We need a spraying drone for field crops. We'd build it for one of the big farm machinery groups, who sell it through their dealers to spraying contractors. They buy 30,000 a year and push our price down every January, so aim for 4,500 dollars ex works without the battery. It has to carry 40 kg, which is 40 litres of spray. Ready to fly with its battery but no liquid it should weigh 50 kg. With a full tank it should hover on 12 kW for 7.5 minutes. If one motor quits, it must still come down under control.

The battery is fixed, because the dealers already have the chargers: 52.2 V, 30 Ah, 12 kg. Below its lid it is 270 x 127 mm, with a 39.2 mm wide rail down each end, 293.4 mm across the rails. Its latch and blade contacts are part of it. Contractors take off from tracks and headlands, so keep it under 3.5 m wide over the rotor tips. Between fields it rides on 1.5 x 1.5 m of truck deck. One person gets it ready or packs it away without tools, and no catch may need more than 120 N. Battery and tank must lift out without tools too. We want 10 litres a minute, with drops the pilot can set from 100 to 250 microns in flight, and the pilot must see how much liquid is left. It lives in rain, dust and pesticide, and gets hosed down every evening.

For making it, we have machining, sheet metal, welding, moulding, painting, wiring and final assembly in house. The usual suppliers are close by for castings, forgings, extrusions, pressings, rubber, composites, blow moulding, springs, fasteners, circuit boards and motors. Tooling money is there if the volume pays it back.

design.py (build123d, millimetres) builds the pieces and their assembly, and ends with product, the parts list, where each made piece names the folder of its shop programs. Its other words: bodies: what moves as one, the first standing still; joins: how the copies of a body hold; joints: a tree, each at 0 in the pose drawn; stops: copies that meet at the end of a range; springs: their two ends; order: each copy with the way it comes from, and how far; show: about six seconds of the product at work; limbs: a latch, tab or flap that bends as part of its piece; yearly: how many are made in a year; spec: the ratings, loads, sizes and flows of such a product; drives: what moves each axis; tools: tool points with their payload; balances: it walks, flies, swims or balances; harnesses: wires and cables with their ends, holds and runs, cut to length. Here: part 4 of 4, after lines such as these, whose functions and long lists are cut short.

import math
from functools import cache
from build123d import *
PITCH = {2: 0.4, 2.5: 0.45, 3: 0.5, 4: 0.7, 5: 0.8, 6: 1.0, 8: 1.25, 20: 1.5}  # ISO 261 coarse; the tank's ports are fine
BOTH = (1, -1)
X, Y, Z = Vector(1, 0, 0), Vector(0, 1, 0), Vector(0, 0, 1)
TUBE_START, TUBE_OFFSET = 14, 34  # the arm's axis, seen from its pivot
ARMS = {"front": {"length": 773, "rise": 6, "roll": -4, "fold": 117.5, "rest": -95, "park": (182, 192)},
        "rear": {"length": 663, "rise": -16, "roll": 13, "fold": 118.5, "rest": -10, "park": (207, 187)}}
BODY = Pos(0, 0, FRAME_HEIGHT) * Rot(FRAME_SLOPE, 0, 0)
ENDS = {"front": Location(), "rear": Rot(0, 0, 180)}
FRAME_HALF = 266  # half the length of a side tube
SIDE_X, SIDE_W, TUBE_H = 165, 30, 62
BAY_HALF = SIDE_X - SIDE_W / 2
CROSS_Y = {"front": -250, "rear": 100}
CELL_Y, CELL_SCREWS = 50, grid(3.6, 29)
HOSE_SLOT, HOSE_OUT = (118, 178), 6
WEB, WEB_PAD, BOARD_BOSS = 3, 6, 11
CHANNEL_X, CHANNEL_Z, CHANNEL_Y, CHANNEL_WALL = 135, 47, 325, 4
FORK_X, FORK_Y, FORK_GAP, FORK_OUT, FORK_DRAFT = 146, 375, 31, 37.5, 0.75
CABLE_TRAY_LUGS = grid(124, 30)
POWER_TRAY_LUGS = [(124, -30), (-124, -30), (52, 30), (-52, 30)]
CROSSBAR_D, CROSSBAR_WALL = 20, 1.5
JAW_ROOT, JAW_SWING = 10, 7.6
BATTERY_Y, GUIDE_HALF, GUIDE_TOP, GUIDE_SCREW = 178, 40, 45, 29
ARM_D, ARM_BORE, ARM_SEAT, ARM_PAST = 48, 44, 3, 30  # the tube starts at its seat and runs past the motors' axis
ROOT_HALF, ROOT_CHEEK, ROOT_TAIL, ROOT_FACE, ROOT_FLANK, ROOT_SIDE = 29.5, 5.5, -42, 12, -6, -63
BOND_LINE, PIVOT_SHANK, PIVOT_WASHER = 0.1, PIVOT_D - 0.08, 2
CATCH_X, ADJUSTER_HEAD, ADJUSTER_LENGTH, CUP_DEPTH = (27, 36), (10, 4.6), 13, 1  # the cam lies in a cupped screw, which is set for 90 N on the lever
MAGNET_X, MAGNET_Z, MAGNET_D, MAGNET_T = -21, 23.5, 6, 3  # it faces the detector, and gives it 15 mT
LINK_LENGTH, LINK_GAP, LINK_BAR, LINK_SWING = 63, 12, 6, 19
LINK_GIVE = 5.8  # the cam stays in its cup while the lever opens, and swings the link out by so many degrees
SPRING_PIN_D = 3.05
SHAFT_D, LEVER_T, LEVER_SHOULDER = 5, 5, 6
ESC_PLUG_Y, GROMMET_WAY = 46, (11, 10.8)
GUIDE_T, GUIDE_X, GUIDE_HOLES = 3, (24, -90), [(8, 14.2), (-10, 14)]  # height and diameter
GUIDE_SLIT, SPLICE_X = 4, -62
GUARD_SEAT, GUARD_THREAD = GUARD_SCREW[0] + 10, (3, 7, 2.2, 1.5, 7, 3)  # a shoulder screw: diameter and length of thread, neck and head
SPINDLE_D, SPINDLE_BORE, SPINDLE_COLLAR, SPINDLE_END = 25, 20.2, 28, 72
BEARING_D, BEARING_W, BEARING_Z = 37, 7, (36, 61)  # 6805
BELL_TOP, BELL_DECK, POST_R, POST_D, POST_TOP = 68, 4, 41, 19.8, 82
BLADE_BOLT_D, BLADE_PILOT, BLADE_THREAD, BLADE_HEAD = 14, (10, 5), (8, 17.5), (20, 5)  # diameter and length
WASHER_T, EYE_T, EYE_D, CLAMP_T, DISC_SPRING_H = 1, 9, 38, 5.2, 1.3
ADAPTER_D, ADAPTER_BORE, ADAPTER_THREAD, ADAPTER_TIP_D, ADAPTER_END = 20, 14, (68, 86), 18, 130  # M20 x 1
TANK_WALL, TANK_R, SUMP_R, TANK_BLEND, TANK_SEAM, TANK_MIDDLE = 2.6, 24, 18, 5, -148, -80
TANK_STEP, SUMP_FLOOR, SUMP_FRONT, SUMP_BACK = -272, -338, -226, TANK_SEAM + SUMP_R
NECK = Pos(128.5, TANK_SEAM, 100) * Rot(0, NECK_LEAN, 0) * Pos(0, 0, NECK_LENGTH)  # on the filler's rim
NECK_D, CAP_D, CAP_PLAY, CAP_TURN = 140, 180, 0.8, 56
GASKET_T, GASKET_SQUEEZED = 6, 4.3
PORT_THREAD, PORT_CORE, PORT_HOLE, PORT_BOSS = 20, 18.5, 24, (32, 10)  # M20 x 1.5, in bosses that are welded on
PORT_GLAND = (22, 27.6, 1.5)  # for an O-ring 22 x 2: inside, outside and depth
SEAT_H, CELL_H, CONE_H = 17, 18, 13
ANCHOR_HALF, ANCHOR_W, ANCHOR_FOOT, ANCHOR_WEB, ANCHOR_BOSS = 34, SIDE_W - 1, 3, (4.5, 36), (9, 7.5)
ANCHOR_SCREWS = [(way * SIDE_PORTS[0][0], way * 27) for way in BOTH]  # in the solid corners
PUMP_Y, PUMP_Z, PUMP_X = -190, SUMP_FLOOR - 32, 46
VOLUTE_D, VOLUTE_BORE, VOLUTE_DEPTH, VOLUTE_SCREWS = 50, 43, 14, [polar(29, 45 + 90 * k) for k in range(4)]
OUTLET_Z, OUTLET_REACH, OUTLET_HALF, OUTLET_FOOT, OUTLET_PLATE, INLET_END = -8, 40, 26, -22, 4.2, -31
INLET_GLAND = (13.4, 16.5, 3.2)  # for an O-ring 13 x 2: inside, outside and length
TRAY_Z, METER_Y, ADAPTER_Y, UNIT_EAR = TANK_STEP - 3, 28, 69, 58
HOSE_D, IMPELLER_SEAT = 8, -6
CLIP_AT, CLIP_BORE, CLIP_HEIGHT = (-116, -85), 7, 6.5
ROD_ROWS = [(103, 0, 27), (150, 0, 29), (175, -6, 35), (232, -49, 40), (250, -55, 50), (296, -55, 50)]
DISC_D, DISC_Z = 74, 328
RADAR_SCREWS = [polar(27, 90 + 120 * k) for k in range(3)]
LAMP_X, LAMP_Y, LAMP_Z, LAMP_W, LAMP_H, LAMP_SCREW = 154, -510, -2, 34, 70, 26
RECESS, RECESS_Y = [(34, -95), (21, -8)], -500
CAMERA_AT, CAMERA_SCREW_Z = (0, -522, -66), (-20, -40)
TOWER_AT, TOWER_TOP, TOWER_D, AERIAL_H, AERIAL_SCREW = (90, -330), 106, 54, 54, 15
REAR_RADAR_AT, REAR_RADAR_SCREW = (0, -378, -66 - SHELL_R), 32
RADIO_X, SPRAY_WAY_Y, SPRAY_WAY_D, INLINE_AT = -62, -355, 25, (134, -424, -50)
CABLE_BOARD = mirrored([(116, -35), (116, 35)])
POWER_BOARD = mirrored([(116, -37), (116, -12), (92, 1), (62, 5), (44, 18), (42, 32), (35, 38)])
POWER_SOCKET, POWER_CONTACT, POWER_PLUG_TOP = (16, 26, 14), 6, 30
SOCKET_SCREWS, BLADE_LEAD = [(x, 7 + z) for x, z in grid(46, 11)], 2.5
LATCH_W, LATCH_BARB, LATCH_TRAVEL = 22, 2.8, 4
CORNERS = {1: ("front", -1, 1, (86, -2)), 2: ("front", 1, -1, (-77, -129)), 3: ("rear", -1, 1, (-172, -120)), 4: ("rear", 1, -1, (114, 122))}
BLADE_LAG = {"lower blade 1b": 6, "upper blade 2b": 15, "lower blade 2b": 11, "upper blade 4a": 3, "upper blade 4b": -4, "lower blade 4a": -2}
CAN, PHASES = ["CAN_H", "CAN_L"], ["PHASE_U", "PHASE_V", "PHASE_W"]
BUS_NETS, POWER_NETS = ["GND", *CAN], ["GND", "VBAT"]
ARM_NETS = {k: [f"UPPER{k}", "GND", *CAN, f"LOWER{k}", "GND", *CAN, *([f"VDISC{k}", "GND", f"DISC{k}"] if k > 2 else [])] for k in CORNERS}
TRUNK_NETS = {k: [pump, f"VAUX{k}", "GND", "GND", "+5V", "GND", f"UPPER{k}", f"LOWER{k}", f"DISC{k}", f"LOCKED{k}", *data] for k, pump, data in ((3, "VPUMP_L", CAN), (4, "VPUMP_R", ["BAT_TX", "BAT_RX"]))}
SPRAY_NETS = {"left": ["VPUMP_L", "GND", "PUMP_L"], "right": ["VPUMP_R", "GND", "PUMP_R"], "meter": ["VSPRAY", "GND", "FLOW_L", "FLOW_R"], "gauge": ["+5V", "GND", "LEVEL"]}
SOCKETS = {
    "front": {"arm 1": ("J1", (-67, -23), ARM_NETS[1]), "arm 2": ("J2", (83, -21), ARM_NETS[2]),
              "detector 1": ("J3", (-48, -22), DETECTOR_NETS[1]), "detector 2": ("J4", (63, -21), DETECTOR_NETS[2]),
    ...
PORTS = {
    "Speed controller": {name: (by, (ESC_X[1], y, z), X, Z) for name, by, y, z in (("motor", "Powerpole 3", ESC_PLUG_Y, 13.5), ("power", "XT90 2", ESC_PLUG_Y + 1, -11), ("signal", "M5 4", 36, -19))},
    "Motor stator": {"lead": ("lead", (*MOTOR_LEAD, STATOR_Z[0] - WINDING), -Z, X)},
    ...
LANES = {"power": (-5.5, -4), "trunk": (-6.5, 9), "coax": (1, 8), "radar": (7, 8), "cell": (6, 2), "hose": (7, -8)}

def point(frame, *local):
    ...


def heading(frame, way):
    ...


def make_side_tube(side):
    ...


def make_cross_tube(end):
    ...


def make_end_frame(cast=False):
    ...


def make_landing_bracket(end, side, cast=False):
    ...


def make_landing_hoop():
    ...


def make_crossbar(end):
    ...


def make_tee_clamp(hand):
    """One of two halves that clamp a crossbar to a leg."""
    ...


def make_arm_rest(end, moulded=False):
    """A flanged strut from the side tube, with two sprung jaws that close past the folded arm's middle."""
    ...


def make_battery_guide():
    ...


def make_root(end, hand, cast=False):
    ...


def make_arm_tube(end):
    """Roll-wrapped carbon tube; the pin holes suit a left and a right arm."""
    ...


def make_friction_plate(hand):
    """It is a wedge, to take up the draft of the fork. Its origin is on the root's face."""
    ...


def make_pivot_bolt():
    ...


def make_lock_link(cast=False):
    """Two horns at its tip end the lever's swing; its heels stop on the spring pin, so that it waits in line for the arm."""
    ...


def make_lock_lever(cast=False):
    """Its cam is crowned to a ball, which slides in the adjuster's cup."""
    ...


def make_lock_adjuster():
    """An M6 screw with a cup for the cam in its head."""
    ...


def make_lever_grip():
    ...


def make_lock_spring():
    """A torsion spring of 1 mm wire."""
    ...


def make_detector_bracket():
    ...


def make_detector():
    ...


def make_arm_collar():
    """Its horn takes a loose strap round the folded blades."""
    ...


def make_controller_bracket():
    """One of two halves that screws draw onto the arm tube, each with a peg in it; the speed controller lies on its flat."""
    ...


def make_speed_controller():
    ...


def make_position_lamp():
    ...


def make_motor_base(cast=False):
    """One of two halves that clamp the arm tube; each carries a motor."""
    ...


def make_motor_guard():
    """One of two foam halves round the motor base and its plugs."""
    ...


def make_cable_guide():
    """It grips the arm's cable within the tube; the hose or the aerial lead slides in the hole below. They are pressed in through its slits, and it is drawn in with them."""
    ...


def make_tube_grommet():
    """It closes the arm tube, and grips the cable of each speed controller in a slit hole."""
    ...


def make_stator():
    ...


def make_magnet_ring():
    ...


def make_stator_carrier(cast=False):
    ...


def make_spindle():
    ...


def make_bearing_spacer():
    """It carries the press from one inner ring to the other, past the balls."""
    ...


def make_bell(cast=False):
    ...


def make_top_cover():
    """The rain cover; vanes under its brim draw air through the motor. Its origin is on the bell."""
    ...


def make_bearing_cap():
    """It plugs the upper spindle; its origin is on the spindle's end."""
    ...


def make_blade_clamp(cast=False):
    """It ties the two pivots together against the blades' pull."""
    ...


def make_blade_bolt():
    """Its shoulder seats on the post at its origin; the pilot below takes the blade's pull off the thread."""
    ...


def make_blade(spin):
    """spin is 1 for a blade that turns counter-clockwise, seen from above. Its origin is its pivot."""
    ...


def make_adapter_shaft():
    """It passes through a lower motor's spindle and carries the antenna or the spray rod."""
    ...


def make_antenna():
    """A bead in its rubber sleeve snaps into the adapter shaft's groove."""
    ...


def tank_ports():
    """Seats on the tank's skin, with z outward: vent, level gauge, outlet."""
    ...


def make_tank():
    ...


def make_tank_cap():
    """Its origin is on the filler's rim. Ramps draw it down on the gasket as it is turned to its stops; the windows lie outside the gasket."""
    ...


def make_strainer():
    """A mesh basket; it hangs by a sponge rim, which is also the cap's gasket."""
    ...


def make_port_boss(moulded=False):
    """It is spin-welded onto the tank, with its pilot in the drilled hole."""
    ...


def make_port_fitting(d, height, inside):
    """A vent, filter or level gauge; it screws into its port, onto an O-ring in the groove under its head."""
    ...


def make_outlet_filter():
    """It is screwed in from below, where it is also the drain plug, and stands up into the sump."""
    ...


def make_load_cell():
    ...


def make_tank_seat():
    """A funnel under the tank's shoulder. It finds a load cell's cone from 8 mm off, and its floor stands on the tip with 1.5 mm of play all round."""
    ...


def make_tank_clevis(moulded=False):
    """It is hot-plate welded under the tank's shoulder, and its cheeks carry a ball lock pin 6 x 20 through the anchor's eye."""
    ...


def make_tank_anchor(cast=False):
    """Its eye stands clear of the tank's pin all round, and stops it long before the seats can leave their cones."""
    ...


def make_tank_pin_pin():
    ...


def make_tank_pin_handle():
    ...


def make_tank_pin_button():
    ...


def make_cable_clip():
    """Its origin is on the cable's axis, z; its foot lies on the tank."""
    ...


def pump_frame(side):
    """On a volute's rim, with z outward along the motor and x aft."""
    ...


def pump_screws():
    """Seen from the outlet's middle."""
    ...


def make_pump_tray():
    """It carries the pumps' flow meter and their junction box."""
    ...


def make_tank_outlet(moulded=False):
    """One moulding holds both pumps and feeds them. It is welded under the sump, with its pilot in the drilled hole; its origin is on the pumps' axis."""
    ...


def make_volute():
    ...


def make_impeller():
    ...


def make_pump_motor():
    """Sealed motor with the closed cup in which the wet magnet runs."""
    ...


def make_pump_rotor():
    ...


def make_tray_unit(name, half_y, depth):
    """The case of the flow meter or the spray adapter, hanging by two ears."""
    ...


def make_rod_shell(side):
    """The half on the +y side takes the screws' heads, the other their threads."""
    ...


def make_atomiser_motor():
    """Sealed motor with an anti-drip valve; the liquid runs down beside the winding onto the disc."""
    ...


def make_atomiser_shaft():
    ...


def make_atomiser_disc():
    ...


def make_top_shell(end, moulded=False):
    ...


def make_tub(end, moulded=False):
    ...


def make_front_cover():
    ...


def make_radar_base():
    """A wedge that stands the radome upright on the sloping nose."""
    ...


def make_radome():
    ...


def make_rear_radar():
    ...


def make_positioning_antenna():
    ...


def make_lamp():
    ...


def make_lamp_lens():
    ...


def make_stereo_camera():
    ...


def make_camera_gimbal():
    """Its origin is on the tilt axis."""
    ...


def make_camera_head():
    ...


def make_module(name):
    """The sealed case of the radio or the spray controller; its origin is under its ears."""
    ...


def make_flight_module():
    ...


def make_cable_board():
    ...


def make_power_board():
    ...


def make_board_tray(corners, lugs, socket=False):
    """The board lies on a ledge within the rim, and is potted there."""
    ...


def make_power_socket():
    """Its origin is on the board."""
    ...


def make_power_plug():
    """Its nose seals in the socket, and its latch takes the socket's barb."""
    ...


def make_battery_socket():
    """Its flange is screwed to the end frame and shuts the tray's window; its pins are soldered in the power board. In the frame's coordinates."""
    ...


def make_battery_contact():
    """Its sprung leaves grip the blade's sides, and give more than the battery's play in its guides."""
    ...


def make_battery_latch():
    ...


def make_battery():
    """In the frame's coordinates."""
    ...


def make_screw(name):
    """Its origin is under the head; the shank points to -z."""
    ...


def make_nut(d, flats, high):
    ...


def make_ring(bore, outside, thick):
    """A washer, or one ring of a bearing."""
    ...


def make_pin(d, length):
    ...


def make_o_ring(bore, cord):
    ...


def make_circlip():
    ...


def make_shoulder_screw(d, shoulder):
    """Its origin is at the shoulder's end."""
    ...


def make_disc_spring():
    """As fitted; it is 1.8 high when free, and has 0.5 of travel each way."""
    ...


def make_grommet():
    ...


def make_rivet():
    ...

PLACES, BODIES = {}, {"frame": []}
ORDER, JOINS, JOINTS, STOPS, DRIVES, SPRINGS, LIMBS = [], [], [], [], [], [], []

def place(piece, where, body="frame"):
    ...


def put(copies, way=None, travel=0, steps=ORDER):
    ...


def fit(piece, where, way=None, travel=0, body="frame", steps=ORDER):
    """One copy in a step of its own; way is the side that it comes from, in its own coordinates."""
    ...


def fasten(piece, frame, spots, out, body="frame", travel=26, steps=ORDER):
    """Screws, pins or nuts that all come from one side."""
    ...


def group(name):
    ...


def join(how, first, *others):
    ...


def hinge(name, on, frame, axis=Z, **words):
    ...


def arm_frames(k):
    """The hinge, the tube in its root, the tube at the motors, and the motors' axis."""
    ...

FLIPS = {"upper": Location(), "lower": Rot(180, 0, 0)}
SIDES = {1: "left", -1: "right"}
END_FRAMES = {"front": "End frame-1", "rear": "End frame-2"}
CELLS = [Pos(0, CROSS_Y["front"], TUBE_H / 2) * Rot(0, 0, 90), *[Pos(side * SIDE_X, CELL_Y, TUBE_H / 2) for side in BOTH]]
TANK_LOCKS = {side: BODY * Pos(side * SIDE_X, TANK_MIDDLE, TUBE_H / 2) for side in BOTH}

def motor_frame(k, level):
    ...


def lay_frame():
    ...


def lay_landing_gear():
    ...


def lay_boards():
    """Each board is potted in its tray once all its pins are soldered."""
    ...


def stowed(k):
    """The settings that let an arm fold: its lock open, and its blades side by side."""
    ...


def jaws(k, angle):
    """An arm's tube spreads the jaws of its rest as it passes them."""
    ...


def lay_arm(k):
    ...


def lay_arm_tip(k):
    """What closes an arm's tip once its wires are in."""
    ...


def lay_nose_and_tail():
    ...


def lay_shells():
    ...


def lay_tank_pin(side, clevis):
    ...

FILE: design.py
def lay_tank():
    for cell in CELLS:
        fit("Load cell", BODY * cell, Z, 20)
        fasten("Screw M3x8", BODY * cell, [(0, u + v, 4) for u, v in CELL_SCREWS], Z)
    for at in TANK_LOCKS.values():
        fit("Tank anchor", at, Z, 20)
        fasten("Screw M4x14", at, [(*spot, ANCHOR_BOSS[1]) for spot in ANCHOR_SCREWS], Z)
    steps, ports = group("tank"), tank_ports()
    tank = fit("Tank", BODY, steps=steps)
    seats = [fit("Tank seat", BODY * cell * Pos(0, 0, CELL_H), -Z, 10, steps=steps) for cell in CELLS]
    clevises = [fit("Tank clevis", at, -Z, 10, steps=steps) for at in TANK_LOCKS.values()]
    tray = fit("Pump tray", BODY, -Z, 20, steps=steps)
    clip = fit("Cable clip", BODY * Pos(*CLIP_AT, TANK_STEP - CLIP_HEIGHT) * Plane.XZ.location, -Y, 10, steps=steps)
    outlet = BODY * Pos(0, PUMP_Y, PUMP_Z)
    bosses = [fit("Port boss", BODY * ports[port], Z, 10, steps=steps) for port in ("vent", "gauge")]
    join("weld", tank, *seats, *clevises, tray, clip, *bosses, fit("Tank outlet", outlet, -Z, 10, steps=steps))
    mouths = [*[at * Pos(0, 0, PORT_BOSS[1]) for at in PLACES["Port boss"]], outlet * Pos(0, 0, OUTLET_FOOT) * Rot(180, 0, 0)]
    for piece, mouth, travel in zip(("Tank vent", "Level gauge", "Outlet filter"), mouths, (25, 45, 120)):
        fit("Port seal", mouth * Pos(0, 0, PORT_GLAND[2] / 2), Z, 10, steps=steps)
        fit(piece, mouth, Z, travel, steps=steps)
    for side in BOTH:
        at, name = BODY * pump_frame(side), f"pump {SIDES[side]}"
        pump = []
        ORDER.insert(-1, {"group": name, "steps": pump})
        motor, rotor = place("Pump motor", at), place("Pump rotor", at, name)
        put([motor, rotor], steps=pump)
        fit("Impeller", at, -Z, 15, name, pump)
        fasten("Screw M3x8", at, [(0, 0, IMPELLER_SEAT - 2)], -Z, name, steps=pump)
        fit("Volute seal", at * Pos(0, 0, 0.6), -Z, 20, steps=pump)
        fit("Volute", at, -Z, 20, steps=pump)
        fasten("Screw M3x16", at, [(*spot, OUTLET_Z) for spot in VOLUTE_SCREWS], -Z, steps=pump)
        fit("Inlet seal", at * Pos(0, 0, INLET_END + INLET_GLAND[2] - 1), -Z, 10, steps=pump)
        steps.append({"put": [f"@{name}"], "path": [heading(at, Z * 12), heading(BODY, Z * -80)]})
        hinge(name, "frame", at * Pos(0, 0, 10), -Z)
        DRIVES.append({"joint": name, "by": [motor, rotor], "rated": 0.1, "peak": 0.2, "speed": 54000})
    fasten("Pump screw", outlet, [(*spot, -3) for spot in pump_screws()], -Z, steps=steps)
    for piece, y in (("Flow meter", METER_Y), ("Spray adapter", ADAPTER_Y)):
        at = BODY * Pos(0, y, TRAY_Z - 8)
        fit(piece, at, -Z, 60, steps=steps)
        fasten("Tapping screw", at, [(side * UNIT_EAR, 0, -3) for side in BOTH], -Z, steps=steps)
    rim = BODY * NECK
    put([place("Strainer", rim), place("Strainer rim", rim)], heading(rim, Z), 80, steps)
    join("snap", tank, fit("Tank cap", rim, Z, 30, steps=steps))
    steps[-1]["turn"] = {"at": rim.position, "axis": heading(rim, Z), "angle": CAP_TURN}
    put(["@tank"], heading(BODY, Z), 450)
    for k, cup in enumerate(seats, 1):
        join("rests", f"Load cell-{k}", cup)
    for side, clevis in zip(TANK_LOCKS, clevises):
        lay_tank_pin(side, clevis)


def lay_out():
    lay_frame()
    lay_landing_gear()
    lay_boards()
    for k in CORNERS:
        lay_arm(k)
    lay_nose_and_tail()
    lay_tank()
    for k in CORNERS:
        lay_arm_tip(k)
    lay_shells()
    battery, latch = place("Battery", BODY), place("Battery latch", BODY, "battery latch")
    put([battery, latch], heading(BODY, Z), 320)
    join("snap", "Battery guide-1", latch)
    JOINTS.append({"name": "battery latch", "type": "slide", "on": "frame", "moves": "battery latch", "at": point(BODY, BAY_HALF - 8, BATTERY_Y, GUIDE_TOP), "axis": -X,
                   "range": [0, LATCH_TRAVEL], "holds_by": [latch, battery]})
    STOPS.extend({"joint": "battery latch", "at": at, "between": [latch, battery]} for at in (0, LATCH_TRAVEL))


lay_out()


# Wiring

HARNESSES = []
BOARDS = {"front": "Cable distribution board-1", "rear": "Power distribution board-1"}
FRAME_DONE, TANK_DONE = "Rear radar-1", "Strainer-1"
PHASE_AMPS, CONTROLLER_AMPS = 49, 45  # at a rotor's rated 12 N m and 1,630 rpm; a loaded hover takes 31 and 29
HEAVY = {"by": "SB50 2", "amps": 120}  # its contacts for AWG6
MOTOR_PLUG = {"amps": 55}  # Powerpole contacts for AWG10
COAX, USB, HOSE = {"kind": "coax", "d": 1.8}, {"kind": "USB cable", "d": 2.8, "amps": 0.5}, {"kind": "PU hose 8x6", "d": HOSE_D}


def socket(end, name):
    return {"board": BOARDS[end], "ref": SOCKETS[end][name][0], "keyed": f"labelled {name}"}


def port(piece, number=1, name="plug"):
    by, at, out, row = PORTS[piece][name]
    where = PLACES[piece][number - 1]
    return {"on": f"{piece}-{number}", "by": by, "at": point(where, *at), "out": heading(where, out), "row": heading(where, row)}


def power_plug(k):
    at = PLACES["Power plug"][k - 1]
    return {"on": f"Power socket-{k}", "drawn": f"Power plug-{k}", "at": point(at, 0, 0, POWER_PLUG_TOP), "out": heading(at, Z), "row": heading(at, Y), "keyed": f"labelled power {k}", **HEAVY}


def inline(side, out, mates):
    """A power plug pair in its cradle in the nose."""
    x, y, z = INLINE_AT
    return {"at": point(BODY, side * x, y, z), "out": heading(BODY, out), "row": heading(BODY, Z), "mates": mates, **HEAVY}


def way(side, *spots, frame=BODY):
    return [point(frame, side * x, y, z) for x, y, z in spots]


def lane(side, name, ys=(FRAME_HALF + 4, *HOSE_SLOT[::-1], -80, CROSS_Y["front"], -FRAME_HALF - 4)):
    out, z = LANES[name]
    return way(side, *[(SIDE_X + out, y, z) for y in ys])


def taped(end, x, up, along):
    """A hold on the roof or the floor of an end frame's channel."""
    frame = BODY * ENDS[end]
    return {"by": "tape", "on": END_FRAMES[end], "at": point(frame, x, 7 - CHANNEL_Y, up * (CHANNEL_Z - CHANNEL_WALL - 1.2)), "along": heading(frame, along)}


def core(nets, pin, amps):
    """The colour and the current at a pin; the first two nets and the returns carry the amps."""
    net = nets[pin - 1]
    colour = "black" if net == "GND" or net in PHASES else "red" if net[0] in "+V" else ("white", "yellow", "green", "blue")[pin % 4]
    return colour, amps if colour == "black" or net in nets[:2] else 0.1 if colour == "red" else 0.02


def wires(nets, amps, size, first="a", second="b"):
    """One heavy single wire for each net."""
    return [[net, f"{first}.{pin}", f"{second}.{pin}", f"{size} {core(nets, pin, amps)[0]} silicone", amps] for pin, net in enumerate(nets, 1)]


def cable(nets, amps, first="a", second="b", skip=0, size=None):
    """A jacketed cable with one core for each net, pin by pin. The bus runs in a twisted pair, and throttle lines under a screen."""
    cores = [[net, str(skip + pin), str(pin), *core(nets, pin, amps)] for pin, net in enumerate(nets, 1)]
    lay = "screened twisted-pair " if {"CAN_H", "BAT_TX"} & {*nets} and any(net.startswith(("UPPER", "LOWER")) for net in nets) else "twisted-pair " * ("CAN_H" in nets)
    return {"kind": f"{len(nets)}x{size or (0.25 if amps > 1.5 else 0.08)} {lay}flex PUR cable", "from": first, "to": second, "cores": cores}


def harness(name, after, ends, runs, **parts):
    HARNESSES.append({"name": name, "after": after, "ends": ends, "runs": runs, **parts})


def link(name, after, first, route, second, **parts):
    """A harness of one run; its route lists free lengths, points and holds."""
    holds = {f"hold {k}": stop for k, stop in enumerate(route) if isinstance(stop, dict)}
    via = ["a", *[f"hold {k}" if isinstance(stop, dict) else stop for k, stop in enumerate(route)], "b"]
    harness(name, after, {"a": first, "b": second}, [via], holds=holds, **parts)


def board_line(name, end, plug, route, unit, amps):
    line(name, FRAME_DONE, socket(end, plug), route, unit, cable(SOCKETS[end][plug][2], amps))


def line(name, after, first, route, second, kind):
    link(name, after, first, route, second, cables=[{**kind, "from": "a", "to": "b"}])


def braided(*via):
    return {"via": list(via), "cover": "braid"}


def radio_x(name):
    return RADIO_X + PORTS["Radio module"][name][1][0]


def wire_arm(k):
    end, hand = CORNERS[k][:2]
    pivot, tube, tip, pod = arm_frames(k)
    frame, lower, along = BODY * ENDS[end], motor_frame(k, "lower"), heading(tube, X)
    ends, drawn_in = {"signal": socket(end, f"arm {k}")}, f"@tube {k}"
    if end == "front":
        ends["power"] = inline(hand, Y, f"Power extension {k}.b")
        loop = [247, *way(hand, (120, -365, -34), (116, -330, -2), (142, -306, 14), frame=frame)]
    else:
        ends["power"] = power_plug(k)
        loop = [300, *way(hand, (46, -352, -8), (74, -380, 4), (106, -360, 14), (122, -324, 16), (148, -304, 15), frame=frame)]
    u, v = SOCKETS[end][f"arm {k}"][1]
    holds = {name: {"by": f"Cable guide-{2 * k - 1 + n}", "at": point(within, GUIDE_X[n], 0, GUIDE_HOLES[0][0]), "along": along} for n, (name, within) in enumerate((("root", tube), ("tip", tip)))}
    sag = (-16, -4) if end == "front" else (-34, -28)  # at the rear its slack hangs under the power lead
    signal = way(hand, (abs(u) + 2, -318, v), (abs(u) + 20, -338, sag[0]), (148, -318, sag[1]), frame=frame)
    runs = [braided("power", *loop, point(pivot, ROOT_TAIL, -hand * TUBE_OFFSET, 12), "root"),
            braided("signal", 338 - abs(u), *signal, point(pivot, ROOT_TAIL, -hand * 40, -2), "root"),
            braided("root", ARMS[end]["length"] + GUIDE_X[1] - GUIDE_X[0] - 4, "tip")]
    ends["splice"] = {"by": "splice", "at": point(tip, SPLICE_X, 0, GUIDE_HOLES[0][0]), "along": along, "body": f"arm {k}"}
    runs.append(braided("tip", SPLICE_X - GUIDE_X[1], "splice"))
    rows, signals, guided = wires(POWER_NETS, 2 * CONTROLLER_AMPS, "AWG6", "power", "splice"), [], [point(within, x, 0, GUIDE_HOLES[1][0]) for within, x in zip((tube, tip), GUIDE_X)]
    for n, (level, flip) in enumerate(FLIPS.items()):
        number, side = 2 * k - 1 + n, tip * flip
        holds[level] = {"by": f"Tube grommet-{k}", "at": point(side, ARM_PAST, GROMMET_WAY[0], 0), "along": along}
        runs.append(braided("splice", 100, point(side, -12, GROMMET_WAY[0] + 2, 0), level))
        for name, length in (("power", 138), ("signal", 132)):
            _, y, z = PORTS["Speed controller"][name][1]
            ends[f"{level} {name}"] = port("Speed controller", number, name) | {"keyed": f"labelled {level}"}
            runs.append([level, length, *way(1, (52, 26, z / 2), (34, 46, z), (0, (y + ESC_PLUG_Y) / 2, z), frame=side), f"{level} {name}"])
        rows += wires(POWER_NETS, CONTROLLER_AMPS, "AWG10", "splice", f"{level} power")
        signals.append(cable(ARM_NETS[k][4 * n:4 * n + 4], 0.05, "signal", f"{level} signal", 4 * n))
        link(f"Motor lead {number}", FRAME_DONE, port("Motor stator", number, "lead"), [(50, 58)[n]], port("Speed controller", number, "motor") | MOTOR_PLUG, wires=wires(PHASES, PHASE_AMPS, "AWG10"))
    if end == "front":
        route = [(1300, 1345)[k - 1], *way(1, (radio_x(f"aerial {k}"), -402, -18)), *way(hand, (105, -362, 0), (145, -326, -12)), point(pivot, ROOT_TAIL, -hand * 42, -12),
                 *guided, point(tip, -20, 0, -14), lower.position]
        line(f"Aerial lead {k}", f"Radio antenna-{k}", port("Radio module", 1, f"aerial {k}"), route, port("Radio antenna", k, "lead"), COAX)
    else:
        side, crank = -hand, [(x, 0, z) for z, x, _ in ROD_ROWS[2:4]]
        ends["atomiser"] = port("Atomiser motor", k - 2)
        runs.append(["tip", 405, point(pod, -14, 0, -3), *way(1, (4.5, 0, 0), (0, 4.5, ADAPTER_END), frame=lower), *way(1, *crank, frame=lower * Pos(-4, 7, 0)), "atomiser"])
        signals.append(cable(ARM_NETS[k][8:], 2.5, "signal", "atomiser", 8) | {"d": 3.4})
        route = [1640, *way(side, (110, 32, -312), (162, 60, -230), (168, 95, -100), (SIDE_X + HOSE_OUT, sum(HOSE_SLOT) / 2, -29)), *lane(side, "hose", (215, FRAME_HALF)), point(pivot, -25, -hand * 28, -6),
                 *guided, point(tip, -35, 0, -4), *way(1, (-2, 0, 0), (0, -2, ADAPTER_END), *crank, frame=lower)]
        fittings = {"a": port("Flow meter", 1, f"out {side}") | {"after": "@tank"}, "b": port("Atomiser motor", k - 2, "hose")}
        harness(f"Spray hose {k}", drawn_in, fittings, [braided("a", *route, "b")], cables=[{**HOSE, "from": "a", "to": "b"}])
    ends |= {name: plug | {"after": FRAME_DONE} for name, plug in ends.items() if name not in ("splice", "atomiser")}
    harness(f"Arm {k}", drawn_in, ends, runs, holds=holds, wires=rows, cables=signals)
    u, v = SOCKETS[end][f"detector {k}"][1]
    route = [125 if k == 1 else 115, *way(hand, (abs(u) + 8, -314, v + 14), (90, -319, 30), frame=frame), taped(end, hand * 124, 1, X * hand),
             110, *way(hand, (160, -294, 22), (195, -298, 22), frame=frame)]
    board_line(f"Detector {k}", end, f"detector {k}", route, port("Arm detector", k, "lead"), 0.01)


def wire_side(side):
    """What runs through a side tube from the tail to the nose, and the lamp ahead of it."""
    front, rear, number = (2, 3, 1) if side > 0 else (1, 4, 2)
    route = [1182, *way(side, (18, 355, -22), (50, 392, -34), (95, 368, -30), (120, 325, -12), (150, 298, -5)), *lane(side, "power"),
             *way(side, (150, -297, -6), (108, -322, -16), (80, -370, -22), (72, -455, -34), (102, -490, -42))]
    link(f"Power extension {front}", FRAME_DONE, power_plug(front), route, inline(side, -Y, f"Arm {front}.power"), wires=wires(POWER_NETS, 2 * CONTROLLER_AMPS, "AWG6"))
    route = [875, *way(side, (72, -318, 9), (102, -322, 5), (142, -298, 7)), *lane(side, "trunk")[::-1], *way(side, (140, 298, 6), (108, 322, 2), (80, 316, -8))]
    line(f"Trunk {rear}", FRAME_DONE, socket("front", f"trunk {rear}"), route, socket("rear", f"trunk {rear}"), cable(TRUNK_NETS[rear], 1.9, size=0.14))
    route = [135, *way(side, (82, 345, 60), (55, 345, 36)), taped("rear", -side * 84, 1, X * -side), 775, *way(side, (152, 298, 12)), *lane(side, "coax"), *way(side, (150, -302, -6)),
             taped("front", side * 100, -1, X * -side), 180 + 35 * side, *way(1, (radio_x(f"position {number}"), -392, -14))]
    line(f"Positioning lead {number}", FRAME_DONE, port("Positioning antenna", 3 - number), route, port("Radio module", 1, f"position {number}"), COAX)
    route = [39 - 2 * side, taped("front", side * 100, 1, -Y), 250, *way(side, (100, -400, 5), (135, -450, -12))]
    board_line(f"Lamp lead {number}", "front", f"lamp {number}", route, port("Lamp", number), 0.5)


def wire_nose():
    route = [790, *way(1, (125, -315, -10), (160, -298, 2)), *lane(1, "radar")[::-1], *way(1, (150, 305, -8)), taped("rear", -90, -1, X), 150, *way(1, (15, 360, -36))]
    board_line("Rear radar lead", "front", "rear radar", route, port("Rear radar"), 0.35)
    board_line("Radar lead", "front", "radar", [53, taped("front", 28, 1, -Y), 185, *way(1, (10, -415, 25))], port("Radar base"), 1)
    board_line("Radio link", "front", "radio", [170, *way(1, (-28, -335, -14), (-80, -392, -20))], port("Radio module"), 0.7)
    board_line("Spray link", "front", "spray", [150, *way(1, (12, -340, -16), (33, -392, -24))], port("Spray module"), 0.25)
    for piece, length, z in (("Stereo camera", 175, 20), ("Camera gimbal", 130, -15)):
        line(f"{piece} lead", FRAME_DONE, port("Radio module", 1, piece), [length, *way(1, (-20, -445, z))], port(piece), USB)
    ends = {"board": socket("front", "weight"), **{f"cell {k}": port("Load cell", k, "under" if k > 1 else "side") | {"keyed": "by its reach"} for k in (1, 2, 3)}}
    runs = [braided("board", 33, "fork"), ["fork", 150, *way(1, (25, -345, 0), (10, -315, 36), (0, -282, 40.3)), "cell 1"]]
    for k, side, length in ((2, 1, 535), (3, -1, 605)):
        runs.append(["fork", length, *way(side, (75, -340, -30), (150, -300, -13)), *lane(side, "cell", (-FRAME_HALF - 4, CROSS_Y["front"], -80, CELL_Y - 25)), f"cell {k}"])
    harness("Load cells", FRAME_DONE, ends, runs, holds={"fork": {"at": point(BODY, 36, -325, -22), "along": heading(BODY, -Y)}},
            cables=[cable(SOCKETS["front"]["weight"][2][3 * k:3 * k + 3], 0.02, "board", f"cell {k + 1}", 3 * k) for k in range(3)])

def wire_tank():
    bar = PLACES["Crossbar front"][0].position + Vector(CLIP_AT[0], CROSSBAR_D / 2 + CLIP_BORE / 2, 0)
    holds = {"bar": {"by": "tape", "on": "Crossbar front-1", "at": bar, "along": -Z}, "clip": {"by": "Cable clip-1", "at": PLACES["Cable clip"][0].position, "along": heading(BODY, Y)}}
    run = ["a", 420, *way(1, (-96, -328, -24), (-50, -350, -26), (-8, SPRAY_WAY_Y, -52), (0, SPRAY_WAY_Y, -90)), "bar",
           375, *way(1, (CLIP_AT[0] - 12, -380, -310), (CLIP_AT[0] - 22, -190, -290)), "clip", 260, *way(1, (-102, -25, -318), (-45, 30, -392)), "b"]
    harness("Spray cable", "@tank", {"a": socket("front", "payload"), "b": port("Spray adapter")}, [run], holds=holds, cables=[cable(SOCKETS["front"]["payload"][2], 1.9)])
    for number, (side, name) in enumerate(SIDES.items(), 1):
        line(f"Pump lead {number}", TANK_DONE, port("Pump motor", number, "lead"), [285, *way(side, (132, -60, -330), (128, 35, -296))], port("Spray adapter", 1, name), cable(SPRAY_NETS[name], 1.9))
        line(f"Pump hose {number}", TANK_DONE, port("Volute", number, "hose"), [175], port("Flow meter", 1, f"in {side}"), HOSE)
    line("Meter lead", TANK_DONE, port("Flow meter", 1, "lead"), [80, *way(1, (0, 48, -360))], port("Spray adapter", 1, "meter"), cable(SPRAY_NETS["meter"], 0.1))
    route = [245, *way(1, (10, -45, -325), (26, 40, -364))]
    line("Gauge lead", TANK_DONE, port("Level gauge", 1, "lead"), route, port("Spray adapter", 1, "gauge") | {"keyed": "a keyway of its own"}, cable(SPRAY_NETS["gauge"], 0.01))


def wire_up():
    for side in BOTH:
        wire_side(side)
    for k in CORNERS:
        wire_arm(k)
    wire_nose()
    wire_tank()


wire_up()


# Pieces

MOTOR = "frameless brushless outrunner motor 100 x 33, 48 KV, 52 V 4000 W, sensorless"
CONTROLLER = "sensorless speed controller for 14 cells, 100 V 120 A, with position lamp, IP67"
ATOMISER = "brushless atomiser motor 52 V 130 W with driver and anti-drip valve, IP67"
PUMP = "magnetically coupled brushless pump motor 52 V 100 W with driver, IP67"
RADAR = "all-round phased-array radar 12 V 12 W"
LAMP = "twin LED lamp 12 V 6 W with driver"
CAMERA = "pilot camera on a tilt servo with encoder, 5 V 3 W"
STRAINER = "filler strainer, 50 mesh, with a closed-cell FKM sponge rim"
TANK_PIN = "ball lock pin 6 x 20, T handle, stainless, 16 kN double shear"
SOCKET = "flanged two-pole blade socket with floating contacts and data pins, 60 V 400 A"
BATTERY = "lithium flight battery 52.2 V 30 Ah with switch, fuse, protection, thermistors and sprung latch"
SCREWS = {"Cross tube screw": "ISO7380 M5x12", "Frame screw": "ISO4762 M5x20", "Screw M5x12": "ISO4762 M5x12", "Lock bolt": "ISO4762 M4x90",
          "Leg bolt": "ISO7380 M4x40", "Crossbar bolt": "ISO7380 M4x35", "Screw M4x14": "ISO4762 M4x14", "Screw M4x8": "ISO7380 M4x8",
          "Screw M3x16": "ISO7380 M3x16", "Screw M3x8": "ISO7380 M3x8", "Cover screw": "ISO7045 M2x6", "Tapping screw": "TAPPING 2.9x9.5",
          "Front cover screw": "TAPPING 2.5x8", "Pump screw": "TAPPING 2.9x16"}  # in tapped metal they go in with thread lock, as does the adapter nut


def made(name, material, finish, **words):
    return {name: {"folder": name.lower().replace(" ", "_"), "material": material, "finish": finish, **words}}


def bought(name, sold_as, material, finish, grams, **words):
    return {name: {"bought": sold_as, "material": material, "finish": finish, "grams": grams, **words}}


def threads(mouths, way, depth=8, size=3):
    """Tapped holes that all point one way."""
    return [{"male": False, "d": size, "pitch": PITCH[size], "from": Vector(at), "to": Vector(at) + way * depth} for at in mouths]


def thread(d, pitch, start, end):
    """An outside thread on the piece's z axis."""
    return {"male": True, "d": d, "pitch": pitch, "from": Z * start, "to": Z * end}


PORT_STEM = [thread(PORT_THREAD, PITCH[PORT_THREAD], 0, -9)]
PIECES = {
    **made("Side tube left", "aluminium 6061-T6", "black anodised aluminium"),
    **made("Side tube right", "aluminium 6061-T6", "black anodised aluminium"),
    **made("Cross tube front", "aluminium 6061-T6", "black anodised aluminium"),
    **made("Cross tube rear", "aluminium 6061-T6", "black anodised aluminium"),
    **made("End frame", "aluminium A380", "black paint"),
    **made("Landing bracket front left", "aluminium A380", "black paint"),
    **made("Landing bracket front right", "aluminium A380", "black paint"),
    **made("Landing bracket rear left", "aluminium A380", "black paint"),
    **made("Landing bracket rear right", "aluminium A380", "black paint"),
    **made("Landing hoop", "aluminium 6061-T6", "black anodised aluminium"),
    **made("Crossbar front", "aluminium 6061-T6", "black anodised aluminium"),
    **made("Crossbar rear", "aluminium 6061-T6", "black anodised aluminium"),
    **made("Tee clamp A", "PA6-GF30", "black plastic"),
    **made("Tee clamp B", "PA6-GF30", "black plastic"),
    **made("Arm rest front", "PA6-GF30", "black plastic"),
    **made("Arm rest rear", "PA6-GF30", "black plastic"),
    **made("Battery guide", "PA6-GF30", "black plastic"),
    **made("Root front left", "aluminium A356", "black paint"),  # the foundry supplies all four roots in the T6 temper
    **made("Root front right", "aluminium A356", "black paint"),
    **made("Root rear left", "aluminium A356", "black paint"),
    **made("Root rear right", "aluminium A356", "black paint"),
    **made("Friction plate A", "acetal (POM)", "dark grey plastic"),
    **made("Friction plate B", "acetal (POM)", "dark grey plastic"),
    **made("Pivot bolt", "bolt steel 23MnB4", "zinc steel"),
    **made("Lock link", "aluminium A380", "black paint"),
    **made("Lock lever", "aluminium A380", "black paint"),
    **made("Lock adjuster", "stainless steel 304", "stainless steel", threads=[thread(6, 1, -1.2, -ADJUSTER_LENGTH)]),
    **made("Lever grip", "rubber EPDM", "black rubber"),
    **made("Detector bracket", "PA6-GF30", "black plastic"),
    **made("Arm collar", "PA6-GF30", "black plastic"),
    **made("Controller bracket", "PA6-GF30", "black plastic"),
    **made("Motor base", "aluminium A380", "black paint"),
    **made("Motor guard", "foam", "#232426 plastic"),  # expanded polypropylene
    **made("Cable guide", "rubber EPDM", "black rubber"),
    **made("Tube grommet", "rubber EPDM", "black rubber"),
    **made("Stator carrier", "aluminium A380", "black paint"),
    **made("Motor spindle", "aluminium 7075-T6", "aluminium"),
    **made("Bearing spacer", "aluminium 6061-T6", "aluminium"),
    **made("Motor bell", "aluminium A380", "black paint", threads=threads([(side * POST_R, 0, BELL_TOP - BELL_DECK) for side in BOTH], Z, 12, 8)),
    **made("Motor top cover", "PA6-GF30", "black plastic"),
    **made("Bearing cap", "rubber EPDM", "black rubber"),
    **made("Blade clamp", "aluminium A380", "black paint"),
    **made("Blade bolt", "bolt steel 23MnB4", "zinc steel", threads=[thread(8, PITCH[8], -BLADE_PILOT[1] - 2, -BLADE_THREAD[1])]),  # 15 N m, with thread lock
    **made("Blade CCW", "PA6-GF30", "black plastic"),
    **made("Blade CW", "PA6-GF30", "black plastic"),
    **made("Adapter shaft", "aluminium 6061-T6", "aluminium"),
    **made("Spray rod A", "PA6-GF30", "black plastic"),
    **made("Spray rod B", "PA6-GF30", "black plastic"),
    **made("Atomiser disc", "acetal (POM)", "black plastic"),
    **made("Tank", "HDPE", "#e6e4de plastic"),
    **made("Tank cap", "PP", "black plastic"),
    **made("Tank seat", "HDPE", "#2a2b2d plastic"),
    **made("Tank clevis", "HDPE", "#2a2b2d plastic"),
    **made("Tank anchor", "aluminium A380", "black paint"),
    **made("Cable clip", "HDPE", "#2a2b2d plastic"),
    **made("Pump tray", "HDPE", "#2a2b2d plastic"),
    **made("Tank outlet", "HDPE", "#2a2b2d plastic"),
    **made("Port boss", "HDPE", "#2a2b2d plastic"),
    **made("Volute", "PP-GF30", "black plastic"),
    **made("Impeller", "PP-GF30", "white plastic"),
    **made("Nose shell", "ASA", "#8e9296 plastic"),
    **made("Nose tub", "ASA", "#45484c plastic"),
    **made("Front cover", "ASA", "#8e9296 plastic"),
    **made("Tail shell", "ASA", "#8e9296 plastic"),
    **made("Tail tub", "ASA", "#45484c plastic"),
    **made("Cable board tray", "PBT-GF30 V0", "black plastic"),
    **made("Power board tray", "PBT-GF30 V0", "black plastic"),
    **made("Cable distribution board", "FR4", "black"),
    **made("Power distribution board", "FR4", "black"),
    **bought("Arm tube front", "carbon fibre tube 48 x 44 x 800, drilled", "carbon fibre", "#2b2c2e plastic", 355),
    **bought("Arm tube rear", "carbon fibre tube 48 x 44 x 690, drilled", "carbon fibre", "#2b2c2e plastic", 305),
    **bought("Motor stator", MOTOR, "electrical steel", "copper", 850),
    **bought("Motor magnet ring", MOTOR, "steel", "black paint", 400),
    **bought("Speed controller", CONTROLLER, "aluminium", "#303236 paint", 285),
    **bought("Position lamp", CONTROLLER, "PC", "#8a8c8e plastic", 15),
    **bought("Arm detector", "Hall proximity switch 5 V, operates at 8 mT, IP67", "plastic", "dark grey plastic", 6),
    **bought("Radio antenna", "dipole antenna 2.4 and 5.8 GHz with rubber sleeve", "TPE", "black plastic", 28),
    **bought("Atomiser motor", ATOMISER, "aluminium", "black paint", 190),
    **bought("Atomiser shaft", ATOMISER, "stainless steel 316", "stainless steel", 10, threads=threads([(0, 0, DISC_Z)], -Z, 9)),
    **bought("Pump motor", PUMP, "aluminium", "black paint", 380, threads=threads(VOLUTE_SCREWS, Z, 10)),
    **bought("Pump rotor", PUMP, "PPS-GF40", "white plastic", 40, threads=threads([(0, 0, IMPELLER_SEAT)], Z, 9)),
    **bought("Flow meter", "two-channel electromagnetic flow meter 12 V, 6 L/min a channel, with push-in hose couplings", "plastic", "black plastic", 190),
    **bought("Spray adapter", "sealed junction box with five ports, 60 V 10 A", "plastic", "black plastic", 60),
    **bought("Load cell", "load cell 50 kg with locating cone, IP67", "aluminium", "dark grey plastic", 60),
    **bought("Tank pin", TANK_PIN, "stainless steel 304", "stainless steel", 8.6),
    **bought("Tank pin handle", TANK_PIN, "PA6", "black plastic", 4.7),
    **bought("Tank pin button", TANK_PIN, "aluminium", "black anodised aluminium", 0.4),
    **bought("Strainer", STRAINER, "PP", "white plastic", 40),
    **bought("Tank vent", "tank breather valve, M20 x 1.5", "PP", "black plastic", 15, threads=PORT_STEM),
    **bought("Outlet filter", "sump filter cartridge, 100 mesh, M20 x 1.5", "PP", "black plastic", 25, threads=PORT_STEM),
    **bought("Level gauge", "Hall float level switch 5 V, side entry, M20 x 1.5", "PP", "black plastic", 18, threads=PORT_STEM),
    **bought("Radar base", RADAR, "aluminium", "#4a4e55 plastic", 260, threads=threads(RADAR_SCREWS, Z)),
    **bought("Radome", RADAR, "plastic", "#8e9296 plastic", 240),
    **bought("Rear radar", "rearward and downward phased-array radar 12 V 4 W", "plastic", "#8e9296 plastic", 170, threads=threads([(side * REAR_RADAR_SCREW, 0) for side in BOTH], -Z)),
    **bought("Positioning antenna", "RTK GNSS helix antenna", "plastic", "#8e9296 plastic", 35, threads=threads([(0, way * AERIAL_SCREW) for way in BOTH], Z)),
    **bought("Lamp", LAMP, "aluminium", "black plastic", 40, threads=threads([(0, up * LAMP_SCREW) for up in BOTH], Z)),
    **bought("Lamp lens", LAMP, "PC", "white plastic", 2),
    **bought("Stereo camera", "stereo vision module 5 V 2 W", "aluminium", "black plastic", 70),
    **bought("Camera gimbal", CAMERA, "aluminium", "#45484c plastic", 45, threads=threads([(0, RECESS_Y - CAMERA_AT[1], z - CAMERA_AT[2]) for z in CAMERA_SCREW_Z], -Y)),
    **bought("Camera head", CAMERA, "aluminium", "black plastic", 30),
    **bought("Radio module", "radio and RTK receiver module 12 V 8 W, sealed", "aluminium", "aluminium", 130),
    **bought("Spray module", "spray control module 12 V 3 W, sealed", "aluminium", "aluminium", 120),
    **bought("Flight module", "flight controller module with IMU, compass and barometer, 12 V 6 W", "aluminium", "#303236 paint", 75),
    **bought("Power socket", "two-pole board socket with 6 mm contacts, 100 V 120 A, IP67", "PBT-GF30 V0", "black plastic", 10),
    **bought("Power plug", "two-pole latching cable plug with 6 mm contacts for AWG6, 100 V 120 A, IP67", "PBT-GF30 V0", "black plastic", 18),
    **bought("Battery socket", SOCKET, "PBT-GF30 V0", "black plastic", 95, threads=threads([(x, FRAME_HALF + WEB, z) for x, z in SOCKET_SCREWS], Y, 8, 4)),
    **bought("Battery contact", SOCKET, "copper", "brass", 15),
    **bought("Battery", BATTERY, "PC-ABS V0", "#55585c plastic", 11960),
    **bought("Battery latch", BATTERY, "PA6-GF30", "black plastic", 40),
    **bought("Lock spring", "torsion spring 1 x 7.4 x 9, legs at 180 degrees, free at 240", "stainless spring steel 301", "stainless steel", 1.3, flexible=True),
    **bought("Spring pin", "grooved pin 3 x 75, 3.05 over its grooves", "stainless steel 304", "stainless steel", 4),
    **bought("Circlip", "shaft circlip DIN 471 25 x 1.2, groove 23.9 x 1.3", "stainless spring steel 301", "stainless steel", 1.8, flexible=True),
    **bought("Blade washer", "thrust washer 14.3 x 26 x 1, glass-filled PTFE", "PTFE", "white plastic", 0.8),
    **bought("Pivot washer", "heavy washer DIN 7349 M5, 5.3 x 15 x 2", "stainless steel 304", "stainless steel", 2.4),
    **bought("Root rivet", "blind rivet 4 x 10, dome, aluminium, grip 5 to 6.5", "aluminium", "aluminium", 0.8, set=True),
    **bought("Locating pin", "grooved pin 4 x 8, ISO 8740", "stainless steel 304", "stainless steel", 0.8),
    **bought("Cross shaft", "pin 5 x 36, grooved at its ends", "stainless steel 420", "stainless steel", 5.6),
    **bought("Blade spring", "disc spring DIN 2093 C, 28 x 14.2 x 0.8, 800 N", "stainless spring steel 301", "stainless steel", 2.8, flexible=True),
    **bought("Guard screw", "shoulder screw 4 x 10, M3, 12.9, thread lock", "alloy steel 12.9", "zinc steel", 2.1, threads=[thread(3, PITCH[3], -GUARD_THREAD[3], -GUARD_THREAD[1])]),
    **bought("Strainer rim", STRAINER, "foam", "black rubber", 5),
    **bought("Nose grommet", "rubber grommet for a 25 mm hole, 25 x 19, 2 mm panel", "rubber EPDM", "black rubber", 2.9, flexible=True),
    "Bearing inner ring": {"bought": "BEARING 6805"},
    "Bearing outer ring": {"bought": "BEARING 6805"},
    "Volute seal": {"bought": "ORING 45x1.5", "material": "rubber FKM"},
    "Inlet seal": {"bought": "ORING 13x2", "material": "rubber FKM"},
    "Port seal": {"bought": "ORING 22x2", "material": "rubber FKM"},
    "Locknut M4": {"bought": "ISO10511 M4", "material": "stainless steel 304", "finish": "stainless steel"},
    "Locknut M5": {"bought": "ISO7040 M5", "material": "stainless steel 304", "finish": "stainless steel"},
    "Adapter nut": {"bought": "ISO4035 M20x1", "material": "stainless steel 304", "finish": "stainless steel"},
    "Adjuster nut": {"bought": "ISO4035 M6", "material": "stainless steel 304", "finish": "stainless steel"},
    "Detector magnet": {"bought": "MAGNET 6x3"},
    **{name: {"bought": size, "material": "stainless steel 304", "finish": "stainless steel"} for name, size in SCREWS.items()},
}


def copies(name, shape):
    return [where * shape for where in PLACES[name]]


if __name__ == "__main__":
    assembly = Compound(children=[
        *copies("Side tube left", make_side_tube(1)),  # Side tube left
        *copies("Side tube right", make_side_tube(-1)),  # Side tube right
        *copies("Cross tube front", make_cross_tube("front")),  # Cross tube front
        *copies("Cross tube rear", make_cross_tube("rear")),  # Cross tube rear
        *copies("End frame", make_end_frame()),  # End frame
        *copies("Landing bracket front left", make_landing_bracket("front", 1)),  # Landing bracket front left
        *copies("Landing bracket front right", make_landing_bracket("front", -1)),  # Landing bracket front right
        *copies("Landing bracket rear left", make_landing_bracket("rear", 1)),  # Landing bracket rear left
        *copies("Landing bracket rear right", make_landing_bracket("rear", -1)),  # Landing bracket rear right
        *copies("Landing hoop", make_landing_hoop()),  # Landing hoop
        *copies("Crossbar front", make_crossbar("front")),  # Crossbar front
        *copies("Crossbar rear", make_crossbar("rear")),  # Crossbar rear
        *copies("Tee clamp A", make_tee_clamp(1)),  # Tee clamp A
        *copies("Tee clamp B", make_tee_clamp(-1)),  # Tee clamp B
        *copies("Arm rest front", make_arm_rest("front")),  # Arm rest front
        *copies("Arm rest rear", make_arm_rest("rear")),  # Arm rest rear
        *copies("Battery guide", make_battery_guide()),  # Battery guide
        *copies("Root front left", make_root("front", 1)),  # Root front left
        *copies("Root front right", make_root("front", -1)),  # Root front right
        *copies("Root rear left", make_root("rear", -1)),  # Root rear left
        *copies("Root rear right", make_root("rear", 1)),  # Root rear right
        *copies("Friction plate A", make_friction_plate(1)),  # Friction plate A
        *copies("Friction plate B", make_friction_plate(-1)),  # Friction plate B
        *copies("Pivot bolt", make_pivot_bolt()),  # Pivot bolt
        *copies("Lock link", make_lock_link()),  # Lock link
        *copies("Lock lever", make_lock_lever()),  # Lock lever
        *copies("Lock adjuster", make_lock_adjuster()),  # Lock adjuster
        *copies("Lever grip", make_lever_grip()),  # Lever grip
        *copies("Detector bracket", make_detector_bracket()),  # Detector bracket
        *copies("Arm collar", make_arm_collar()),  # Arm collar
        *copies("Controller bracket", make_controller_bracket()),  # Controller bracket
        *copies("Motor base", make_motor_base()),  # Motor base
        *copies("Motor guard", make_motor_guard()),  # Motor guard
        *copies("Cable guide", make_cable_guide()),  # Cable guide
        *copies("Tube grommet", make_tube_grommet()),  # Tube grommet
        *copies("Stator carrier", make_stator_carrier()),  # Stator carrier
        *copies("Motor spindle", make_spindle()),  # Motor spindle
        *copies("Bearing spacer", make_bearing_spacer()),  # Bearing spacer
        *copies("Motor bell", make_bell()),  # Motor bell
        *copies("Motor top cover", make_top_cover()),  # Motor top cover
        *copies("Bearing cap", make_bearing_cap()),  # Bearing cap
        *copies("Blade clamp", make_blade_clamp()),  # Blade clamp
        *copies("Blade bolt", make_blade_bolt()),  # Blade bolt
        *copies("Blade CCW", make_blade(1)),  # Blade CCW
        *copies("Blade CW", make_blade(-1)),  # Blade CW
        *copies("Adapter shaft", make_adapter_shaft()),  # Adapter shaft
        *copies("Spray rod A", make_rod_shell(1)),  # Spray rod A
        *copies("Spray rod B", make_rod_shell(-1)),  # Spray rod B
        *copies("Atomiser disc", make_atomiser_disc()),  # Atomiser disc
        *copies("Tank", make_tank()),  # Tank
        *copies("Tank cap", make_tank_cap()),  # Tank cap
        *copies("Tank seat", make_tank_seat()),  # Tank seat
        *copies("Tank clevis", make_tank_clevis()),  # Tank clevis
        *copies("Tank anchor", make_tank_anchor()),  # Tank anchor
        *copies("Cable clip", make_cable_clip()),  # Cable clip
        *copies("Pump tray", make_pump_tray()),  # Pump tray
        *copies("Tank outlet", make_tank_outlet()),  # Tank outlet
        *copies("Port boss", make_port_boss()),  # Port boss
        *copies("Volute", make_volute()),  # Volute
        *copies("Impeller", make_impeller()),  # Impeller
        *copies("Nose shell", make_top_shell("front")),  # Nose shell
        *copies("Nose tub", make_tub("front")),  # Nose tub
        *copies("Front cover", make_front_cover()),  # Front cover
        *copies("Tail shell", make_top_shell("rear")),  # Tail shell
        *copies("Tail tub", make_tub("rear")),  # Tail tub
        *copies("Cable board tray", make_board_tray(CABLE_BOARD, CABLE_TRAY_LUGS)),  # Cable board tray
        *copies("Power board tray", make_board_tray(POWER_BOARD, POWER_TRAY_LUGS, socket=True)),  # Power board tray
        *copies("Cable distribution board", make_cable_board()),  # Cable distribution board
        *copies("Power distribution board", make_power_board()),  # Power distribution board
        *copies("Arm tube front", make_arm_tube("front")),  # Arm tube front
        *copies("Arm tube rear", make_arm_tube("rear")),  # Arm tube rear
        *copies("Motor stator", make_stator()),  # Motor stator
        *copies("Motor magnet ring", make_magnet_ring()),  # Motor magnet ring
        *copies("Speed controller", make_speed_controller()),  # Speed controller
        *copies("Position lamp", make_position_lamp()),  # Position lamp
        *copies("Arm detector", make_detector()),  # Arm detector
        *copies("Radio antenna", make_antenna()),  # Radio antenna
        *copies("Atomiser motor", make_atomiser_motor()),  # Atomiser motor
        *copies("Atomiser shaft", make_atomiser_shaft()),  # Atomiser shaft
        *copies("Pump motor", make_pump_motor()),  # Pump motor
        *copies("Pump rotor", make_pump_rotor()),  # Pump rotor
        *copies("Flow meter", make_tray_unit("Flow meter", 18, 48)),  # Flow meter
        *copies("Spray adapter", make_tray_unit("Spray adapter", 13, 22)),  # Spray adapter
        *copies("Load cell", make_load_cell()),  # Load cell
        *copies("Tank pin", make_tank_pin_pin()),  # Tank pin
        *copies("Tank pin handle", make_tank_pin_handle()),  # Tank pin handle
        *copies("Tank pin button", make_tank_pin_button()),  # Tank pin button
        *copies("Strainer", make_strainer()),  # Strainer
        *copies("Tank vent", make_port_fitting(32, 26, 12)),  # Tank vent
        *copies("Outlet filter", make_outlet_filter()),  # Outlet filter
        *copies("Level gauge", make_port_fitting(32, 12, 34)),  # Level gauge
        *copies("Radar base", make_radar_base()),  # Radar base
        *copies("Radome", make_radome()),  # Radome
        *copies("Rear radar", make_rear_radar()),  # Rear radar
        *copies("Positioning antenna", make_positioning_antenna()),  # Positioning antenna
        *copies("Lamp", make_lamp()),  # Lamp
        *copies("Lamp lens", make_lamp_lens()),  # Lamp lens
        *copies("Stereo camera", make_stereo_camera()),  # Stereo camera
        *copies("Camera gimbal", make_camera_gimbal()),  # Camera gimbal
        *copies("Camera head", make_camera_head()),  # Camera head
        *copies("Radio module", make_module("Radio module")),  # Radio module
        *copies("Spray module", make_module("Spray module")),  # Spray module
        *copies("Flight module", make_flight_module()),  # Flight module
        *copies("Power socket", make_power_socket()),  # Power socket
        *copies("Power plug", make_power_plug()),  # Power plug
        *copies("Battery socket", make_battery_socket()),  # Battery socket
        *copies("Battery contact", make_battery_contact()),  # Battery contact
        *copies("Battery", make_battery()),  # Battery
        *copies("Battery latch", make_battery_latch()),  # Battery latch
        *copies("Lock spring", make_lock_spring()),  # Lock spring
        *copies("Spring pin", make_pin(SPRING_PIN_D, 2 * FORK_OUT)),  # Spring pin
        *copies("Circlip", make_circlip()),  # Circlip
        *copies("Blade washer", make_ring(14.3, 26, WASHER_T)),  # Blade washer
        *copies("Pivot washer", make_ring(5.3, 15, PIVOT_WASHER)),  # Pivot washer
        *copies("Root rivet", make_rivet()),  # Root rivet
        *copies("Locating pin", make_pin(4.05, 8)),  # Locating pin
        *copies("Cross shaft", make_pin(SHAFT_D + 0.05, 2 * (LINK_GAP + LINK_BAR))),  # Cross shaft
        *copies("Blade spring", make_disc_spring()),  # Blade spring
        *copies("Guard screw", make_shoulder_screw(4, 10)),  # Guard screw
        *copies("Strainer rim", make_ring(NECK_D - 26, NECK_D, GASKET_T)),  # Strainer rim
        *copies("Nose grommet", make_grommet()),  # Nose grommet
        *copies("Bearing inner ring", make_ring(SPINDLE_D, 28.8, BEARING_W)),  # Bearing inner ring
        *copies("Bearing outer ring", make_ring(29, BEARING_D, BEARING_W)),  # Bearing outer ring
        *copies("Volute seal", make_o_ring(45, 1.5)),  # Volute seal
        *copies("Inlet seal", make_o_ring(13, 2)),  # Inlet seal
        *copies("Port seal", make_o_ring(22, 2)),  # Port seal
        *copies("Locknut M4", make_nut(4, 7, 5)),  # Locknut M4
        *copies("Locknut M5", make_nut(5, 8, 6.2)),  # Locknut M5
        *copies("Adapter nut", make_nut(ADAPTER_D, 30, 10)),  # Adapter nut
        *copies("Adjuster nut", make_nut(6, 10, 3)),  # Adjuster nut
        *copies("Detector magnet", make_pin(MAGNET_D, MAGNET_T)),  # Detector magnet
        *copies("Cross tube screw", make_screw(SCREWS["Cross tube screw"])),  # Cross tube screw
        *copies("Frame screw", make_screw(SCREWS["Frame screw"])),  # Frame screw
        *copies("Screw M5x12", make_screw(SCREWS["Screw M5x12"])),  # Screw M5x12
        *copies("Lock bolt", make_screw(SCREWS["Lock bolt"])),  # Lock bolt
        *copies("Leg bolt", make_screw(SCREWS["Leg bolt"])),  # Leg bolt
        *copies("Crossbar bolt", make_screw(SCREWS["Crossbar bolt"])),  # Crossbar bolt
        *copies("Screw M4x14", make_screw(SCREWS["Screw M4x14"])),  # Screw M4x14
        *copies("Screw M4x8", make_screw(SCREWS["Screw M4x8"])),  # Screw M4x8
        *copies("Screw M3x16", make_screw(SCREWS["Screw M3x16"])),  # Screw M3x16
        *copies("Screw M3x8", make_screw(SCREWS["Screw M3x8"])),  # Screw M3x8
        *copies("Cover screw", make_screw(SCREWS["Cover screw"])),  # Cover screw
        *copies("Tapping screw", make_screw(SCREWS["Tapping screw"])),  # Tapping screw
        *copies("Front cover screw", make_screw(SCREWS["Front cover screw"])),  # Front cover screw
        *copies("Pump screw", make_screw(SCREWS["Pump screw"])),  # Pump screw
    ])


def spinning(turns):
    """All rotors, pumps and atomisers after so many turns of a rotor; the rotors stop where their blades fold."""
    rotors = {f"{level} rotor {k}": 360 * turns * corner[2] * up for k, corner in CORNERS.items() for level, up in zip(FLIPS, BOTH)}
    return {name: rotors[name] + park for name, park in packing("rotor").items()} | {name: 360 * turns for name in ("pump left", "pump right", "atomiser 3", "atomiser 4")}


def packing(kind):
    """The joints of one kind, set for transport."""
    return {name: angle for k in CORNERS for name, angle in stowed(k).items() if kind in name}


def folding(end):
    """Both arms of one end swing in, and their rests snap shut on them."""
    first, second = [k for k in CORNERS if CORNERS[k][0] == end]
    arms = {f"arm {k}": ARMS[end]["fold"] for k in (first, second)}
    return [{"move": arms | jaws(first, JAW_SWING) | jaws(second, JAW_SWING), "seconds": 0.8}, {"move": jaws(first, 0) | jaws(second, 0), "seconds": 0.1}]


product = {
    "name": "Agricultural spraying drone",
    "yearly": 30000,
    "pieces": PIECES,
    "bodies": BODIES,
    "joins": JOINS,
    "joints": JOINTS,
    "stops": STOPS,
    "springs": SPRINGS,
    "limbs": LIMBS,
    "drives": DRIVES,
    "balances": True,
    "tools": [{"on": "Tank-1", "at": point(BODY, 0, TANK_MIDDLE, TANK_STEP + TANK_WALL), "payload_kg": 40}],
    "order": ORDER,
    # VBAT     52.2 V, 360 A   battery, with its electronic switch and fuse > power board > 90 A to each arm > two speed controllers (120 A) > motor leads, 49 A a phase;
    #                          these are at rated torque: a loaded hover takes 230 A in all, and a motor's peak 88 A for seconds
    # VDISC    52.2 V, 2.5 A   power board, 4 A fuses > rear arm cables > the atomisers' own drivers
    # VPUMP    52.2 V, 1.9 A   power board, 2.5 A fuses > one core of each trunk > cable board > spray cable > spray adapter > the pumps' own drivers
    # VAUX     52.2 V, 0.7 A   power board, 2 A fuses > one core of each trunk > six 100 V converters on the cable board, each limited to 1.5 A
    # VFLIGHT  12 V, 0.5 A     converter on both trunks, through diodes > flight module
    # VRADAR, VRADIO, VLAMP    12 V, 1, 0.7 and 1 A: a converter each > radar, radio module, both lamps
    # VSPRAY   12 V, 0.35 A    converter > spray module and flow meter
    # +12V     0.9 A           converter > rear radar and the 5 V converter
    # +5V      1.2 A           converter on +12V, 1.5 A fuse > arm detectors, load cells, level gauge, and by the radio module both cameras and the tilt servo
    # The rotors are sensorless and have no brakes. Only the pilot's stop command takes the throttle signals away.
    # An open arm detector bars the start on the ground; in flight it only warns the pilot. The bus runs at 500 kbit/s, which bears its stubs.
    "harnesses": HARNESSES,
    "show": [{"move": spinning(3) | {name: -lag for name, lag in BLADE_LAG.items()} | {"camera tilt": 60}, "seconds": 3.5},
             {"move": packing("blade") | packing("lever") | dict.fromkeys(packing("link"), LINK_GIVE), "seconds": 0.6},
             {"move": packing("link"), "seconds": 0.2},
             *folding("rear"), *folding("front")],
    "spec": {"grams": 50000, "size": [None, None, 820], "volts": 52.2, "watts": 12000, "run_hours": 0.125,
             "flows": [{"of": "water", "bar": 0.05, "in": point(BODY, PORT_HOLE, PUMP_Y, SUMP_FLOOR + 15), "out": point(BODY * pump_frame(side), OUTLET_REACH - 2, 0, OUTLET_Z), "bore": 4} for side in BOTH],
             "loads": [{"on": f"Motor base-{2 * k}", "newtons": 221, "way": Z} for k in CORNERS]},
}
